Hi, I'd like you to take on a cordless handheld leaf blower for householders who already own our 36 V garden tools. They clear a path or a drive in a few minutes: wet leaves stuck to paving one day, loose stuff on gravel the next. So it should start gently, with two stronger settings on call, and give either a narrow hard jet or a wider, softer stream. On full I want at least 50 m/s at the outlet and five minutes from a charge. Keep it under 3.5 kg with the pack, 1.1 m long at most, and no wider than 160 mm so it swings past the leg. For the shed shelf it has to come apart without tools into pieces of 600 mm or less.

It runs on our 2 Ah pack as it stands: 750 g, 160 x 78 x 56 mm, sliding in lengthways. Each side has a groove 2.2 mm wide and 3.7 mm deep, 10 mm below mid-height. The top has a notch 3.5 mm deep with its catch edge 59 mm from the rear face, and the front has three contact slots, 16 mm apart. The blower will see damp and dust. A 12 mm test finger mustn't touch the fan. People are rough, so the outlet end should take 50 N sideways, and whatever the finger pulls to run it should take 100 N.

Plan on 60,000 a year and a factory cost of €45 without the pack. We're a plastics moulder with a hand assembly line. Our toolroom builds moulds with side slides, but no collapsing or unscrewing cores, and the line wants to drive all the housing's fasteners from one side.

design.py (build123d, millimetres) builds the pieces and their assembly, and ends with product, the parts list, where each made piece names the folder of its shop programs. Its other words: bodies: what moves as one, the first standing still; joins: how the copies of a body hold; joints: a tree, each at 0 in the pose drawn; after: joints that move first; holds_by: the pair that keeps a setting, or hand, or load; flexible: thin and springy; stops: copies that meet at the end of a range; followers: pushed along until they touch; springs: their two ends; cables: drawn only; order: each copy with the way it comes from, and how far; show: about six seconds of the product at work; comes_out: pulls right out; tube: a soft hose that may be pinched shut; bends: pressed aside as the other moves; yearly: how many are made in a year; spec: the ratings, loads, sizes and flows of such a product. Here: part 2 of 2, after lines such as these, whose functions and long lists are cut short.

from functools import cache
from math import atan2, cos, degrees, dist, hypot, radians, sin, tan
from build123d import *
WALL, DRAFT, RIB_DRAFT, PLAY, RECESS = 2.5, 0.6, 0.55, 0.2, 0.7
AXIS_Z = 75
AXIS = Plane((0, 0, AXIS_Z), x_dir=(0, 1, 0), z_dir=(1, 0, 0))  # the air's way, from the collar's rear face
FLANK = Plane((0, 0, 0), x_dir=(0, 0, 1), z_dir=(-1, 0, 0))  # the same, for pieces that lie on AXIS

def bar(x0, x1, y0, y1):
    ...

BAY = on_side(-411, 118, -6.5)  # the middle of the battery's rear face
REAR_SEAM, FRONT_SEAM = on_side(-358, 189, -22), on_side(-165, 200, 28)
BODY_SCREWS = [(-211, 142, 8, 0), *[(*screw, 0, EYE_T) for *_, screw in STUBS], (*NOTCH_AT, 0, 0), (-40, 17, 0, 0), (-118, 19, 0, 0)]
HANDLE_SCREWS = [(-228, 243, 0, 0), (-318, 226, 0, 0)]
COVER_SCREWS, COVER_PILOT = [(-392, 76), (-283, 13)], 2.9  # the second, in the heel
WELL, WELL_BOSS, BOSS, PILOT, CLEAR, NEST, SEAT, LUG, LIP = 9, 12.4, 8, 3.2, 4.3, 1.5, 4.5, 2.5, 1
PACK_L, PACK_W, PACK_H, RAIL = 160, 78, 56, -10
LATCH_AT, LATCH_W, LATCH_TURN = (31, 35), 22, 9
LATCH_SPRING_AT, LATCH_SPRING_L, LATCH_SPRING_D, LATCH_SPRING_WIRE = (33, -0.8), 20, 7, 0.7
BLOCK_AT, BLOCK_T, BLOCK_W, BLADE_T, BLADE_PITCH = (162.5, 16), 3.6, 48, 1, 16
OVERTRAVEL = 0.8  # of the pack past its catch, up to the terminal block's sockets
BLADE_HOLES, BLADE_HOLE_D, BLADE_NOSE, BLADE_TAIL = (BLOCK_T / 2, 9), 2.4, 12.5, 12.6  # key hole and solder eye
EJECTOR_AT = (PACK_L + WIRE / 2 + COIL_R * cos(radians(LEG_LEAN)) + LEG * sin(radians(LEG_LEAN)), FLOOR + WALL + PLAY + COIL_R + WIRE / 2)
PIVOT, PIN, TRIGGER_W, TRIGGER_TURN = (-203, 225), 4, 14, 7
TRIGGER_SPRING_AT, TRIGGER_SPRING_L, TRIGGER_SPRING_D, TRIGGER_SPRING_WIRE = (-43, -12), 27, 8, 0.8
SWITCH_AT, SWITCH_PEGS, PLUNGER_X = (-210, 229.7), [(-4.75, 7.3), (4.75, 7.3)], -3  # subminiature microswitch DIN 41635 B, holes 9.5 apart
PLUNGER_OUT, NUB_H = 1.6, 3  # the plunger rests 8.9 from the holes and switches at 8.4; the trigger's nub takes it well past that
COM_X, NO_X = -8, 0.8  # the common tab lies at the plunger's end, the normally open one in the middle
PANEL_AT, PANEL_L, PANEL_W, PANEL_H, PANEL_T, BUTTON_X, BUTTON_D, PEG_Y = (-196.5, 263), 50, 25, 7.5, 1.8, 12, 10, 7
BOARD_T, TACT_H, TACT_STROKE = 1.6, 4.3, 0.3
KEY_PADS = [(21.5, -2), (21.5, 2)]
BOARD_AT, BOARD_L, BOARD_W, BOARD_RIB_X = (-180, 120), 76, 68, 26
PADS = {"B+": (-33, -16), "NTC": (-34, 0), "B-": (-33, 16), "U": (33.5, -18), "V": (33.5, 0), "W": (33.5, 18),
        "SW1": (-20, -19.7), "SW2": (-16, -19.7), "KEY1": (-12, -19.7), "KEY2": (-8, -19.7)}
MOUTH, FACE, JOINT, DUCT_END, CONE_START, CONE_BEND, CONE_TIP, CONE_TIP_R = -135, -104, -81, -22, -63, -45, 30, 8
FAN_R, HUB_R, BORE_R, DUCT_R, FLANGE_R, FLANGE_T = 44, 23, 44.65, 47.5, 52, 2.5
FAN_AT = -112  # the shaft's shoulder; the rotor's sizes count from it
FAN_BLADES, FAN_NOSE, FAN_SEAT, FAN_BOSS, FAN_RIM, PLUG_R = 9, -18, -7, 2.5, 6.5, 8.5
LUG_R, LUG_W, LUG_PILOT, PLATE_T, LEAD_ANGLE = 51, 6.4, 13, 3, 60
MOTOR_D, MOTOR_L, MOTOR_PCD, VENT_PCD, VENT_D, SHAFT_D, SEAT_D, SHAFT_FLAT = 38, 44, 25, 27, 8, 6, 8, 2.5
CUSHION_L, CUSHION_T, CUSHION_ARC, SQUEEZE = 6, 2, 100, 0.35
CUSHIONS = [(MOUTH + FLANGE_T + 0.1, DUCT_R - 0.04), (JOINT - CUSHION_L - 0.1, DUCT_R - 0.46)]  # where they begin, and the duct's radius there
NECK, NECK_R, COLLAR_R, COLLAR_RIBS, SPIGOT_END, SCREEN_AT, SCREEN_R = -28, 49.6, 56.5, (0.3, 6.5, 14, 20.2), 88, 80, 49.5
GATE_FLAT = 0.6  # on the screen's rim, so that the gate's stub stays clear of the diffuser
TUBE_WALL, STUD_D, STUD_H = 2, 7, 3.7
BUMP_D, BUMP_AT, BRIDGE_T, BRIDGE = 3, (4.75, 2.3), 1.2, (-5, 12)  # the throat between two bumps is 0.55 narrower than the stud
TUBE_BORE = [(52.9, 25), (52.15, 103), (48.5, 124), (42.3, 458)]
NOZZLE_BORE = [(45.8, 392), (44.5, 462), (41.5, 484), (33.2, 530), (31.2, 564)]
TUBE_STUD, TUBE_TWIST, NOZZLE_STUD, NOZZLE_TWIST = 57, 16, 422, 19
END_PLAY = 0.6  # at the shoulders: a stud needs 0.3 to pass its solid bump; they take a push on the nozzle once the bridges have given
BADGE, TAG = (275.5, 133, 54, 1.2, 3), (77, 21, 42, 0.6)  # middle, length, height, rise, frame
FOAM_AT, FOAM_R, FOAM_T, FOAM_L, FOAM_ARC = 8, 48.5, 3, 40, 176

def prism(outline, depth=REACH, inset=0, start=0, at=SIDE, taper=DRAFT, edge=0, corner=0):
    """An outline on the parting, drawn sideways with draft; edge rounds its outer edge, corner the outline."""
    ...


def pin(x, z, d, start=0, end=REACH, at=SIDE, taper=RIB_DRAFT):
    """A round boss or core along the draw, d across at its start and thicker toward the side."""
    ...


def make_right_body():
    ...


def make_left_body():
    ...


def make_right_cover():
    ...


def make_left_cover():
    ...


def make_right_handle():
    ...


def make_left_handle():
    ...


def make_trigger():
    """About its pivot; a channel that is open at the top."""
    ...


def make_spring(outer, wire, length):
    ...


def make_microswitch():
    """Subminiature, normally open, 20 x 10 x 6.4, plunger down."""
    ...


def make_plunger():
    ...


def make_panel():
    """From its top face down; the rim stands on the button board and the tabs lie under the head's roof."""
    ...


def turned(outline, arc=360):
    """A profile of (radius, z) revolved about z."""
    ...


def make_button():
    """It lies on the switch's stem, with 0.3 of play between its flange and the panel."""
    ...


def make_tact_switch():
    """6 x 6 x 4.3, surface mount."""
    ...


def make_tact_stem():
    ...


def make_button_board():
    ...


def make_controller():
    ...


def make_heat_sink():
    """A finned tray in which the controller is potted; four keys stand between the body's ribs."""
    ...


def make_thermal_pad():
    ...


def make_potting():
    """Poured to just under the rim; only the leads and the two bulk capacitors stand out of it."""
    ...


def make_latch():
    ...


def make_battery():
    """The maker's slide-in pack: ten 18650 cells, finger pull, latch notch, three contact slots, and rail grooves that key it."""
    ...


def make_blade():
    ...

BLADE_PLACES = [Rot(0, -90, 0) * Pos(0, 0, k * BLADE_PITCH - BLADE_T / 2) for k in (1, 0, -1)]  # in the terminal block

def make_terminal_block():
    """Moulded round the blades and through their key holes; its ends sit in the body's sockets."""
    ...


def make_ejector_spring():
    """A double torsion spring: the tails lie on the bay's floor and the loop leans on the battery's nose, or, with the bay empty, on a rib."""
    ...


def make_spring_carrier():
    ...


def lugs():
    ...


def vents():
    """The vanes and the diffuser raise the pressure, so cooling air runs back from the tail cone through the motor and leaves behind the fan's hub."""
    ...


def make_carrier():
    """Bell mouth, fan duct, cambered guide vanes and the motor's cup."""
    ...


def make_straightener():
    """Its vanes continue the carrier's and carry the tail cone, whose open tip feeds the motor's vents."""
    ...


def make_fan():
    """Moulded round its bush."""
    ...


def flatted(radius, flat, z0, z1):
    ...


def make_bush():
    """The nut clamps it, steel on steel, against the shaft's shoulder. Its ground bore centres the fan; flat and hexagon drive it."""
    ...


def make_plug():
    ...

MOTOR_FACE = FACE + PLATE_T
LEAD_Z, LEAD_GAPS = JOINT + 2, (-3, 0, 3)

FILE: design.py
def make_motor():
    """Inrunner: centring boss, four M3 holes, four vents from end to end, three solder tabs."""
    with BuildPart() as motor:
        add(turned([(4.05, MOTOR_FACE - 1.5), (6, MOTOR_FACE - 1.5), (6, MOTOR_FACE), (MOTOR_D / 2, MOTOR_FACE), (MOTOR_D / 2, MOTOR_FACE + MOTOR_L),
                    (0, MOTOR_FACE + MOTOR_L), (0, MOTOR_FACE + MOTOR_L - 3), (4.05, MOTOR_FACE + MOTOR_L - 3)]))
        with Locations((0, 0, MOTOR_FACE)):
            with PolarLocations(MOTOR_PCD / 2, 4):
                Cylinder(1.5, 14, mode=Mode.SUBTRACT)
        with vents():
            Hole(VENT_D / 2, -MOUTH)
        with Locations(*[Rot(0, 0, LEAD_ANGLE) * Pos(MOTOR_D / 2, gap, LEAD_Z) for gap in LEAD_GAPS]):
            Box(2.4, 1.5, 1.5)
    return motor.part


def make_motor_shaft():
    with BuildPart() as shaft:
        add(turned(bar(0, SEAT_D / 2 - 0.005, 0, MOTOR_FACE + MOTOR_L - 3.1 - FAN_AT)))  # ground to g6
        add([flatted(SHAFT_D / 2, SHAFT_FLAT, FAN_SEAT + 0.5, 0), turned(bar(0, 2.5, FAN_SEAT - 9, FAN_SEAT + 0.5))])
    return shaft.part


def make_cushion():
    """A rubber strip, stuck on between two lugs of the carrier."""
    radius = CUSHIONS[1][1]
    return turned(bar(radius, radius + CUSHION_T, 0, CUSHION_L), CUSHION_ARC)


def radius_at(profile, z):
    (r0, z0), (r1, z1) = next(pair for pair in zip(profile, profile[1:]) if z <= pair[1][1])
    return r0 + (r1 - r0) * (z - z0) / (z1 - z0)


def both_sides(solid):
    return [solid, solid.rotate(Axis.Z, 180)]


def studs(z, socket):
    """Two cored bayonet studs for a socket of that bore."""
    r = radius_at(socket, z)
    return both_sides(pin(z, 0, STUD_D + 0.1, r - 1.3, r + STUD_H, FLANK, -DRAFT) - pin(z, 0, 3.2, r - 0.3, at=FLANK))


def diffuser_bore():
    return turned([(0, NECK - 9), (DUCT_R - 0.25, NECK - 9), (DUCT_R + 0.12, 1), (FOAM_R - 0.2, 5), (FOAM_R + 0.52, SCREEN_AT), (SCREEN_R + 0.15, SCREEN_AT), (SCREEN_R + 0.32, SPIGOT_END + 9), (0, SPIGOT_END + 9)])


def make_diffuser():
    ribs = [p for z in COLLAR_RIBS for p in ((51.6, z), (COLLAR_R - 0.6, z + 0.7), (COLLAR_R, z + 1.3), (COLLAR_R, z + 3.1), (COLLAR_R - 0.6, z + 3.7), (51.6, z + 4.4))]
    start, end = TUBE_BORE[0][1], SPIGOT_END
    with BuildPart() as diffuser:
        add(turned([(0, NECK - 8), (NECK_R, NECK), (NECK_R, -5.9), (51.6, -5.5), (51.6, -3.4), (NECK_R, -3.1), (NECK_R, 0), *ribs[:-2], (COLLAR_R - 0.6, start - END_PLAY - 0.2), (TUBE_BORE[0][0] - 0.25, start - END_PLAY),
                    (radius_at(TUBE_BORE, end) - 0.25, end), (0, end + 8)]))
        with Locations((0, 0, -1.5)):
            Box(3, 102.6, 4)  # keys against the bayonet's twist
        add(studs(TUBE_STUD, TUBE_BORE))
        add([diffuser_bore(), *both_sides(prism(bar(SCREEN_AT, SCREEN_AT + 3.4, -4.3, 4.3), 60, start=48, at=FLANK, taper=-DRAFT))], mode=Mode.SUBTRACT)
    return diffuser.part


def make_screen():
    with BuildPart() as screen:
        with BuildSketch():
            for radius, width in ((SCREEN_R, 1.8), (39.5, 1.2), (29, 1.2), (18.5, 1.2), (8, 1.2)):
                Circle(radius)
                Circle(radius - width, mode=Mode.SUBTRACT)
            with PolarLocations(28, 8, 22.5):
                Rectangle(41.4, 1.4)
            with Locations((0, SCREEN_R)):
                Rectangle(SCREEN_R, 2 * GATE_FLAT, mode=Mode.SUBTRACT)
        extrude(amount=3)
        for barb in both_sides(turned([(SCREEN_R + a, b) for a, b in ((-1.2, 0), (-0.05, 0), (0.85, 2.4), (0.85, 3), (-1.2, 3))], 8).rotate(Axis.Z, -4)):
            add(barb)
    return screen.part


def make_foam():
    return turned(bar(FOAM_R - FOAM_T, FOAM_R, 0, FOAM_L), FOAM_ARC)


def pipe(bore, grow=0, past=0):
    """The solid inside a tube's wall, grown by grow and run on past both ends."""
    (r0, z0), (r1, z1) = bore[0], bore[-1]
    with BuildPart() as solid:
        with BuildSketch(Plane.YZ) as half:
            Polygon((0, z0 - past), *[(r0 + grow + 0.1, z0 - past)] * bool(past), *[(r + grow, z) for r, z in bore], *[(r1 + grow - 0.1, z1 + past)] * bool(past), (0, z1 + past), align=None)
            fillet(half.vertices().filter_by_position(Axis.Y, z0 + 1, z1 - 1), 40)
        revolve()
    return solid.part


def entries(bore, stud, twist):
    """The straight legs of the two bayonet channels."""
    r, z = radius_at(bore, stud), bore[0][1]
    leg = prism(bar(r - 3, r + STUD_H + 0.8, -4.5, 4.5), stud + STUD_D / 2 + 0.3, start=z - 9, at=Plane.XY)
    return both_sides(leg.rotate(Axis.Z, 180 - twist))


def socket(bore, stud, twist, features=()):
    """A tube with a beaded mouth and two raised, hooked channels; two bumps, one on a springy bridge, keep each stud in its hook."""
    (mouth, z), r, half = bore[0], radius_at(bore, stud), STUD_D / 2 + 0.2
    rise = r * sin(radians(twist))
    hook = [(z + 1, rise - 7.5), (stud - 7, rise - 7.5), (stud - 7, -7), (stud + 8, -7), (stud + 8, rise + 8), (z + 1, rise + 8)]
    slot = prism(bar(stud - half, stud + half, -half, rise - 1), r + 8, start=r - 5, at=FLANK, taper=-1, corner=half - 0.3)  # open, so that a side core forms it
    bumps = [pin(stud + side * BUMP_AT[0], BUMP_AT[1], BUMP_D, r - 6, at=FLANK, taper=0) for side in (-1, 1)]
    relief = prism(bar(stud + half + BRIDGE_T + 0.2, stud + half + BRIDGE_T + 1.3, *BRIDGE), r + 8, start=r - 5, at=FLANK, taper=-DRAFT)
    with BuildPart() as tube:
        add([pipe(bore, TUBE_WALL), *features])
        add(turned([(0, z), (mouth + 3, z), (mouth + 3.8, z + 1), (mouth + 3.8, z + 3), (mouth + 2.8, z + 4.2), (0, z + 9)]))
        add(both_sides(prism(hook, r + 8, start=r - 8, at=FLANK, taper=2, corner=3.4) & turned(bar(0, r + STUD_H + 2.2, z, stud + 9))))
        add([pipe(bore, past=9), *entries(bore, stud, twist), *both_sides(slot - bumps), *both_sides(relief)], mode=Mode.SUBTRACT)
    return tube.part


def raised(middle, length, height, rise, frame=0):
    """A field, or a frame round one, that stands out on both sides of the tube."""
    outline = bar(middle - length / 2, middle + length / 2, -height / 2, height / 2)
    field = prism(outline, 60, start=30, at=FLANK, taper=2, corner=5)
    if frame:
        field -= prism(outline, 70, frame + 1, 30, FLANK, -2, corner=2)
    return [side & pipe(TUBE_BORE, TUBE_WALL + rise) for side in both_sides(field)]


def make_tube():
    return socket(TUBE_BORE, TUBE_STUD, TUBE_TWIST, [*studs(NOZZLE_STUD, NOZZLE_BORE), *raised(*BADGE), *raised(*TAG)])


def make_nozzle():
    (r, end), shell = TUBE_BORE[-1], socket(NOZZLE_BORE, NOZZLE_STUD, NOZZLE_TWIST)
    with BuildPart() as nozzle:
        add(shell)
        add(turned([(r + a, end + b) for a, b in ((0.9, END_PLAY), (3.2, END_PLAY), (2.9, 5), (1.5, 17), (0.6, 17))]))  # the shoulder for the tube's end
    return nozzle.part


def make_screw(d, length, head, height, tip):
    """A pan head screw; the shank points to -z."""
    return turned([(0, -length), (d / 2 - tip / 2, -length), (d / 2, tip - length), (d / 2, 0), (head / 2, 0), (head / 2, height * 0.55), (head / 3, height), (0, height)])


def make_nut():
    """ISO 7040 M5."""
    with BuildPart() as nut:
        with BuildSketch():
            RegularPolygon(4, 6, major_radius=False)
        extrude(amount=4.7)
        add(turned(bar(0, 3.6, 4.7, 6.2)))
        Hole(2.5)
    return nut.part


def lead(d, colour, *path):
    """An insulated wire through points."""
    points = [Vector(p) for p in path]
    ways = [(b - a).normalized() for a, b in zip(points[:1] + points, points[1:] + points[-1:])]
    return {"d": d, "finish": f"{colour} plastic", "through": [["frame", list(p), list(way)] for p, way in zip(points, ways)]}


TRIGGER, LATCH, SWITCH = Pos(PIVOT[0], 0, PIVOT[1]), BAY.location * Pos(*LATCH_AT), Pos(SWITCH_AT[0], 0, SWITCH_AT[1])
PANEL, BOARD = Pos(PANEL_AT[0], 0, PANEL_AT[1]), Pos(BOARD_AT[0], 0, BOARD_AT[1])
BLOCK, EJECTOR, DUCT = BAY.location * Pos(*BLOCK_AT), BAY.location * Pos(*EJECTOR_AT), AXIS.location
ROTOR = DUCT * Pos(0, 0, FAN_AT)
CUSHION_PLACES = [DUCT * Rot(0, 0, turn) * Pos(r - CUSHIONS[1][1], 0, z) * Rot(0, 0, -CUSHION_ARC / 2) for z, r in CUSHIONS for turn in (30, 150, 270)]
KEYS = [PANEL * Pos(x, 0, -PANEL_H) for x in (-BUTTON_X, BUTTON_X)]
TRIGGER_SPRING = TRIGGER * Pos(TRIGGER_SPRING_AT[0], 0, TRIGGER_SPRING_AT[1])
LATCH_SPRING = LATCH * Pos(*LATCH_SPRING_AT) * Rot(-90, 0, 0)
MOTOR_SEATS = [DUCT * place * Pos(0, 0, FACE) * Rot(180, 0, 0) for place in PolarLocations(MOTOR_PCD / 2, 4)]
SCREW_SEATS = [(x, j - SEAT, z) for x, z, j, _ in HANDLE_SCREWS + BODY_SCREWS] + [(x, -2 * LUG, z) for x, z in COVER_SCREWS]

if __name__ == "__main__":
    shell_screw, duct_screw, motor_screw = make_screw(3.9, 16, 7.4, 3.2, 3.1), make_screw(2.9, 16, 5.5, 2.4, 2.3), make_screw(3, 8, 5.6, 2.4, 0.5)

    assembly = Compound(children=[
        make_left_body(),  # Left body-1
        make_right_body(),  # Right body-1
        make_left_cover(),  # Left cover-1
        make_right_cover(),  # Right cover-1
        make_left_handle(),  # Left handle-1
        make_right_handle(),  # Right handle-1
        *[Pos(seat) * Rot(90, 0, 0) * shell_screw for seat in SCREW_SEATS],  # Shell screw
        TRIGGER * make_trigger(),  # Trigger-1
        TRIGGER_SPRING * make_spring(TRIGGER_SPRING_D, TRIGGER_SPRING_WIRE, TRIGGER_SPRING_L),  # Trigger spring-1
        SWITCH * make_microswitch(),  # Microswitch-1
        SWITCH * make_plunger(),  # Microswitch plunger-1
        PANEL * make_panel(),  # Speed panel-1
        PANEL * Pos(0, 0, -PANEL_H - BOARD_T) * make_button_board(),  # Button board-1
        *[key * make_tact_switch() for key in KEYS],  # Tact switch
        *[key * make_tact_stem() for key in KEYS],  # Tact switch stem
        *[key * Pos(0, 0, TACT_H) * make_button() for key in KEYS],  # Speed button
        BOARD * make_controller(),  # Controller-1
        BOARD * make_thermal_pad(),  # Thermal pad-1
        BOARD * make_heat_sink(),  # Heat sink-1
        BOARD * make_potting(),  # Potting-1
        BAY.location * make_battery(),  # Battery-1
        LATCH * make_latch(),  # Battery latch-1
        LATCH_SPRING * make_spring(LATCH_SPRING_D, LATCH_SPRING_WIRE, LATCH_SPRING_L),  # Latch spring-1
        BLOCK * Rot(0, 90, 0) * make_terminal_block(),  # Terminal block-1
        *[BLOCK * Rot(0, 90, 0) * place * make_blade() for place in BLADE_PLACES],  # Contact blade
        EJECTOR * make_ejector_spring(),  # Ejector spring-1
        EJECTOR * make_spring_carrier(),  # Spring carrier-1
        DUCT * make_carrier(),  # Motor carrier-1
        DUCT * make_motor(),  # Motor-1
        ROTOR * make_motor_shaft(),  # Motor shaft-1
        *[seat * turned(bar(1.6, 3.5, 0, 0.5)) for seat in MOTOR_SEATS],  # Wave washer
        *[seat * Pos(0, 0, 0.5) * motor_screw for seat in MOTOR_SEATS],  # Motor screw
        ROTOR * make_fan(),  # Fan-1
        ROTOR * make_bush(),  # Fan bush-1
        ROTOR * Pos(0, 0, FAN_SEAT - 1) * turned(bar(2.65, 5, 0, 1)),  # Washer-1
        ROTOR * Pos(0, 0, FAN_SEAT - 1) * Rot(180, 0, 0) * make_nut(),  # Nut-1
        ROTOR * make_plug(),  # Hub plug-1
        DUCT * make_straightener(),  # Straightener-1
        *[DUCT * place * Pos(0, 0, JOINT + PLATE_T) * duct_screw for place in lugs()],  # Duct screw
        *[place * make_cushion() for place in CUSHION_PLACES],  # Cushion
        DUCT * make_diffuser(),  # Diffuser-1
        DUCT * Pos(0, 0, SCREEN_AT) * make_screen(),  # Screen-1
        *[DUCT * Pos(0, 0, FOAM_AT) * Rot(0, 0, turn + (180 - FOAM_ARC) / 2) * make_foam() for turn in (0, 180)],  # Foam liner
        DUCT * make_tube(),  # Blow tube-1
        DUCT * make_nozzle(),  # Nozzle-1
    ])


def plastic(folder, material, finish):
    return {"folder": folder, "material": material, "finish": f"{finish} plastic"}


def copies(name, *numbers):
    return [f"{name}-{n}" for n in numbers]


def put(names, way=None, travel=0, **more):
    return {"put": names.split(", ") if isinstance(names, str) else names, **({"from": list(way), "travel": travel} if way else {}), **more}


def at(place, *offset):
    return list((place * Pos(*offset or (0, 0, 0))).position)


def pad(name, height=BOARD_T):
    return at(BOARD, *PADS[name], height)


def phase_lead(name, gap):
    """From the motor's tab out through the straightener's slot and back through the cradles' notches, where the three lie one above another."""
    tab = DUCT * Rot(0, 0, LEAD_ANGLE)
    return lead(2.6, "blue", *[at(tab, r, gap, LEAD_Z) for r in (MOTOR_D / 2 + 1.2, 32, 44, 57 - gap)], (JOINT + 10, 14 - gap, 134 - gap), (JOINT + 9, 4, 135.5 - gap),
                *[(x, 0, 135.5 - gap) for x in (JOINT + 2, JOINT - 4, MOUTH + 8, MOUTH)], (-141, -gap * 2, 135 - gap / 2), pad(name, 10), pad(name))


def handle_lead(colour, y, name, *path):
    """Down the front post, past the stub's eye, to the controller."""
    return lead(1.2, colour, *path, *[at(FRONT_SEAM.location, 8.8, drop, y) for drop in (8, -8, -24)], (-165, -8 - y, 158), pad(name, 14), pad(name))


RIGHT, UP, AHEAD, BACK = (0, -1, 0), (0, 0, 1), (1, 0, 0), (-1, 0, 0)
LIGHT, DARK, MOTOR_UNIT = "#d9dbdc", "#3a3d40", "ventilated brushless motor 36 V 700 W 25000 rpm, 38 x 44"
TACT, MICRO = "tactile switch 6 x 6 x 4.3, 50 mA", "subminiature microswitch 3 A, normally open"
CUSHION_COPIES = copies("Cushion", *range(1, len(CUSHION_PLACES) + 1))
product = {
    "name": "Cordless leaf blower",
    "yearly": 60000,
    "pieces": {
        **{f"{side} {name}": plastic(f"{side.lower()}_{name}", material, LIGHT) for side in ("Left", "Right") for name, material in (("body", "PP-GF30"), ("cover", "PP"), ("handle", "PP-GF30"))},
        "Trigger": plastic("trigger", "acetal (POM)", DARK),
        "Speed panel": plastic("panel", "ABS", DARK),
        "Speed button": plastic("button", "ABS", DARK),
        "Battery latch": plastic("latch", "acetal (POM)", DARK),
        "Terminal block": plastic("terminal_block", "PA6-GF30 V0", "black"),
        "Spring carrier": plastic("spring_carrier", "acetal (POM)", "black"),
        "Motor carrier": plastic("carrier", "PA6-GF30", "black"),
        "Fan": plastic("fan", "PA6-GF30", DARK),
        "Fan bush": {"folder": "bush", "material": "sintered steel", "finish": "blackened steel"},
        "Hub plug": plastic("plug", "TPE", DARK),
        "Straightener": plastic("straightener", "PP-GF30", "black"),
        "Diffuser": plastic("diffuser", "ASA", LIGHT),
        "Screen": plastic("screen", "PP", "black"),
        "Blow tube": plastic("tube", "PP", LIGHT),
        "Nozzle": plastic("nozzle", "PP", LIGHT),
        "Foam liner": {"folder": "foam", "material": "foam", "finish": "black foam"},
        "Cushion": {"folder": "cushion", "material": "rubber EPDM", "finish": "black rubber"},
        "Trigger spring": {"folder": "trigger_spring", "material": "spring steel", "finish": "steel"},
        "Latch spring": {"folder": "latch_spring", "material": "spring steel", "finish": "steel"},
        "Ejector spring": {"folder": "ejector_spring", "material": "spring steel", "finish": "steel", "flexible": True},
        "Contact blade": {"folder": "blade", "material": "brass C260", "finish": "tin"},
        "Heat sink": {"folder": "heat_sink", "material": "aluminium A380", "finish": "aluminium"},
        "Controller": {"folder": "controller", "material": "FR4", "finish": "green"},
        "Button board": {"folder": "button_board", "material": "FR4", "finish": "green"},
        "Thermal pad": {"bought": "self-adhesive thermal pad 20 x 56 x 0.5", "finish": "grey rubber", "grams": 1.5},
        "Potting": {"bought": "two-part silicone potting compound V0", "finish": "grey rubber", "material": "silicone", "grams": 50},
        "Battery": {"bought": "lithium-ion battery pack 36 V 2 Ah with protection board, fuse and thermistor", "finish": f"{DARK} plastic", "grams": 750},
        "Motor": {"bought": MOTOR_UNIT, "finish": "steel", "grams": 260,
                  "threads": [{"male": False, "d": 3, "pitch": 0.5, "from": at(hole, 0, 0, MOTOR_FACE), "to": at(hole, 0, 0, MOTOR_FACE + 7)} for hole in PolarLocations(MOTOR_PCD / 2, 4)]},
        "Motor shaft": {"bought": MOTOR_UNIT, "finish": "steel", "grams": 22, "threads": [{"male": True, "d": 5, "pitch": 0.8, "from": [0, 0, FAN_SEAT], "to": [0, 0, FAN_SEAT - 9]}]},
        "Microswitch": {"bought": MICRO, "finish": "black plastic", "grams": 2},
        "Microswitch plunger": {"bought": MICRO, "finish": "red plastic", "grams": 0.1},
        "Tact switch": {"bought": TACT, "finish": "black plastic", "grams": 0.3},
        "Tact switch stem": {"bought": TACT, "finish": "black plastic", "grams": 0.1},
        "Shell screw": {"bought": "TAPPING 3.9x16"},
        "Duct screw": {"bought": "TAPPING 2.9x16"},
        "Motor screw": {"bought": "ISO7045 M3x8"},
        "Wave washer": {"bought": "DIN137 M3"},
        "Washer": {"bought": "ISO7089 M5"},
        "Nut": {"bought": "ISO7040 M5"},
    },
    "bodies": {"frame": ["Left body-1"], "rotor": ["Motor shaft-1", "Fan-1", "Fan bush-1", "Washer-1", "Nut-1", "Hub plug-1"], "trigger": ["Trigger-1"], "plunger": ["Microswitch plunger-1"],
               "high": ["Speed button-1", "Tact switch stem-1"], "turbo": ["Speed button-2", "Tact switch stem-2"], "latch": ["Battery latch-1"], "battery": ["Battery-1"],  # a button only lies on its stem
               "tube": ["Blow tube-1"], "nozzle": ["Nozzle-1"]},
    "joins": [["Hub plug-1", "Fan-1", "press"], ["Screen-1", "Diffuser-1", "snap"], ["Thermal pad-1", "Controller-1", "glue"], ["Heat sink-1", "Thermal pad-1", "glue"],
              ["Potting-1", "Heat sink-1", "glue"], ["Potting-1", "Controller-1", "glue"], ["Fan-1", "Fan bush-1", "overmould"],
              *[[f"{side} cover-1", f"{side} body-1", "snap"] for side in ("Left", "Right")], *[[strip, "Motor carrier-1", "glue"] for strip in CUSHION_COPIES],
              *[[foam, "Diffuser-1", "glue"] for foam in copies("Foam liner", 1, 2)], *[[switch, "Button board-1", "solder"] for switch in copies("Tact switch", 1, 2)],
              *[["Terminal block-1", blade, "overmould"] for blade in copies("Contact blade", 1, 2, 3)]],
    "joints": [
        {"name": "fan", "type": "hinge", "on": "frame", "moves": "rotor", "at": at(DUCT, 0, 0, FACE), "axis": BACK},  # about 55 m/s at the nozzle at 25000 rpm
        {"name": "trigger", "type": "hinge", "on": "frame", "moves": "trigger", "at": at(TRIGGER), "axis": [0, 1, 0], "range": [0, TRIGGER_TURN]},
        {"name": "plunger", "type": "slide", "on": "frame", "moves": "plunger", "at": at(SWITCH, PLUNGER_X, 0, 0), "axis": UP, "range": [0, PLUNGER_OUT]},
        *[{"name": name, "type": "slide", "on": "frame", "moves": name, "at": at(key, 0, 0, TACT_H), "axis": [0, 0, -1], "range": [0, TACT_STROKE]} for name, key in zip(("high", "turbo"), KEYS)],
        {"name": "latch", "type": "hinge", "on": "frame", "moves": "latch", "at": at(LATCH), "axis": RIGHT, "range": [0, LATCH_TURN]},
        {"name": "battery", "type": "slide", "on": "frame", "moves": "battery", "at": list(BAY.origin), "axis": list(-BAY.x_dir), "range": [-OVERTRAVEL, PACK_L + 5],
         "comes_out": True, "after": {"latch": LATCH_TURN}, "holds_by": ["Battery latch-1", "Battery-1"]},
        # At the end of their twist, tube and nozzle also pull off along the axis, as in the order
        {"name": "tube", "type": "hinge", "on": "frame", "moves": "tube", "at": at(DUCT, 0, 0, TUBE_STUD), "axis": AHEAD, "range": [0, TUBE_TWIST], "holds_by": ["Blow tube-1", "Diffuser-1"]},
        {"name": "nozzle", "type": "hinge", "on": "tube", "moves": "nozzle", "at": at(DUCT, 0, 0, NOZZLE_STUD), "axis": AHEAD, "range": [0, NOZZLE_TWIST], "holds_by": ["Nozzle-1", "Blow tube-1"]},
    ],
    "stops": [{"joint": "trigger", "at": TRIGGER_TURN, "between": ["Trigger-1", "Left handle-1"]}, {"joint": "latch", "at": LATCH_TURN, "between": ["Battery latch-1", "Left body-1"]},
              {"joint": "battery", "at": -OVERTRAVEL, "between": ["Battery-1", "Left body-1"]}],
    "followers": [{"joint": "plunger", "between": ["Microswitch plunger-1", "Trigger-1"], "toward": -1}],
    "bends": [["Ejector spring-1", "Battery-1"]],  # the loop swings as its coils wind up
    "springs": [{"copy": "Trigger spring-1", "from": ["trigger", at(TRIGGER_SPRING)], "to": ["frame", at(TRIGGER_SPRING, 0, 0, TRIGGER_SPRING_L)]},
                {"copy": "Latch spring-1", "from": ["latch", at(LATCH_SPRING)], "to": ["frame", at(LATCH_SPRING, 0, 0, LATCH_SPRING_L)]}],
    "cables": [
        *[lead(d, colour, *[at(BLOCK, BLADE_TAIL + run, 0, k * BLADE_PITCH) for run in (0, 3)], (-227, -k * BLADE_PITCH, 123), (-220, -k * BLADE_PITCH, 131.5), pad(name, 9), pad(name))
          for d, colour, k, name in ((2.6, "red", 1, "B+"), (1.2, "yellow", 0, "NTC"), (2.6, "black", -1, "B-"))],
        *[phase_lead(name, gap) for name, gap in zip("WVU", LEAD_GAPS)],
        # The microswitch feeds only the controller's 12 V converter, some 30 mA, through a fuse and an inrush resistor; the motor's current passes it by.
        handle_lead("white", 3, "SW1", at(SWITCH, COM_X, 0, 13), at(SWITCH, -4, -3, 16), at(SWITCH, 14, -3, 13), (-176, -3, 226)),
        handle_lead("white", 1, "SW2", at(SWITCH, NO_X, 0, 13), at(SWITCH, 14, -1, 13), (-176, -1, 226)),
        *[handle_lead("green", -y - 2, name, at(PANEL, *hole, -PANEL_H - BOARD_T), at(PANEL, *hole, -20), (-171, y + 2, 226)) for y, name, hole in zip((-1, 1), ("KEY1", "KEY2"), KEY_PADS)],
    ],
    "order": [
        {"group": "fan unit", "steps": [
            put("Motor carrier-1"), put("Motor-1, Motor shaft-1", AHEAD, 45), put(copies("Wave washer", 1, 2, 3, 4), BACK, 35), put(copies("Motor screw", 1, 2, 3, 4), BACK, 45),
            {"group": "fan", "steps": [put("Fan bush-1"), put("Fan-1", BACK, 15)]},  # moulded round it, not pushed on
            put("@fan", BACK, 35), put("Washer-1", BACK, 20), put("Nut-1", BACK, 20), put("Hub plug-1", BACK, 15), put("Straightener-1", AHEAD, 40), put(copies("Duct screw", 1, 2, 3), AHEAD, 90),
            *[put(strip, Plane(place * Rot(0, 0, CUSHION_ARC / 2)).x_dir, 15) for strip, place in zip(CUSHION_COPIES, CUSHION_PLACES)],
            {"group": "diffuser", "steps": [put("Diffuser-1"), put(copies("Foam liner", 1, 2), AHEAD, 85), put("Screen-1", AHEAD, 15)]}, put("@diffuser", AHEAD, 70)]},
        {"group": "speed keys", "steps": [
            put("Button board-1"), put("Tact switch-1, Tact switch stem-1", UP, 10), put("Tact switch-2, Tact switch stem-2", UP, 10),
            put(copies("Speed button", 1, 2), UP, 10), put("Speed panel-1", UP, 15)]},
        {"group": "handle", "steps": [
            put("Left handle-1"), put("Microswitch-1, Microswitch plunger-1", RIGHT, 20), put("Trigger-1", RIGHT, 25), put("Trigger spring-1", RIGHT, 20),
            put("@speed keys", RIGHT, 25), put("Right handle-1", RIGHT, 25), put(copies("Shell screw", 1, 2), RIGHT, 35)]},
        {"group": "controller", "steps": [put("Heat sink-1"), put("Thermal pad-1", UP, 15), put("Controller-1", UP, 15), put("Potting-1", in_place="poured")]},
        {"group": "terminals", "steps": [put(copies("Contact blade", 1, 2, 3)), put("Terminal block-1", BAY.x_dir, 15)]},  # moulded round them, not pushed on
        {"group": "ejector", "steps": [put("Spring carrier-1"), put("Ejector spring-1", RIGHT, 50)]},
        put("Left body-1"), put("@fan unit", RIGHT, 70), put("@controller", RIGHT, 50), put("@terminals", RIGHT, 45), put("@ejector", RIGHT, 40),
        put("Battery latch-1", RIGHT, 30), put("Latch spring-1", RIGHT, 25), put("@handle", RIGHT, 30), put("Right body-1", RIGHT, 70),
        put(copies("Shell screw", *range(3, 9)), RIGHT, 75), put("Left cover-1", (0, 1, 0), 70), put("Right cover-1", RIGHT, 70), put(copies("Shell screw", 9, 10), RIGHT, 80),
        put("Blow tube-1", AHEAD, 70, turn={"at": at(DUCT), "axis": AHEAD, "angle": TUBE_TWIST}),
        put("Nozzle-1", AHEAD, 70, turn={"at": at(DUCT), "axis": AHEAD, "angle": NOZZLE_TWIST}),
        put("Battery-1", -BAY.x_dir, PACK_L + 5),  # its nose turns the latch aside on the way in
    ],
    "show": [{"move": {"latch": LATCH_TURN}, "seconds": 0.4}, {"move": {"battery": 110}, "seconds": 0.8}, {"move": {"battery": 0}, "seconds": 0.8}, {"move": {"latch": 0}, "seconds": 0.3},
             {"move": {"trigger": TRIGGER_TURN}, "seconds": 0.4}, {"move": {"fan": 720}, "seconds": 1, "steady": True}, {"move": {"high": TACT_STROKE, "fan": 1800}, "seconds": 1, "steady": True},
             {"move": {"high": 0, "turbo": TACT_STROKE, "fan": 3600}, "seconds": 1.2, "steady": True}, {"move": {"trigger": 0, "turbo": 0}, "seconds": 0.4}],
    "spec": {"volts": 36, "watts": 700, "size": [980, 136, 264], "grams": 3000,
             "flows": [{"of": "air", "bar": 0.03, "in": [-250, -52, 22.2], "out": [560, 0, AXIS_Z], "bore": 5}],
             "loads": [{"on": "Trigger-1", "newtons": 100, "way": UP, "at": at(TRIGGER, -46, 0, -19)}, {"joint": "latch", "newtons": 100},
                       {"on": "Nozzle-1", "newtons": 50, "way": [0, 0, -1], "at": [550, 0, AXIS_Z + 34]}]},
}
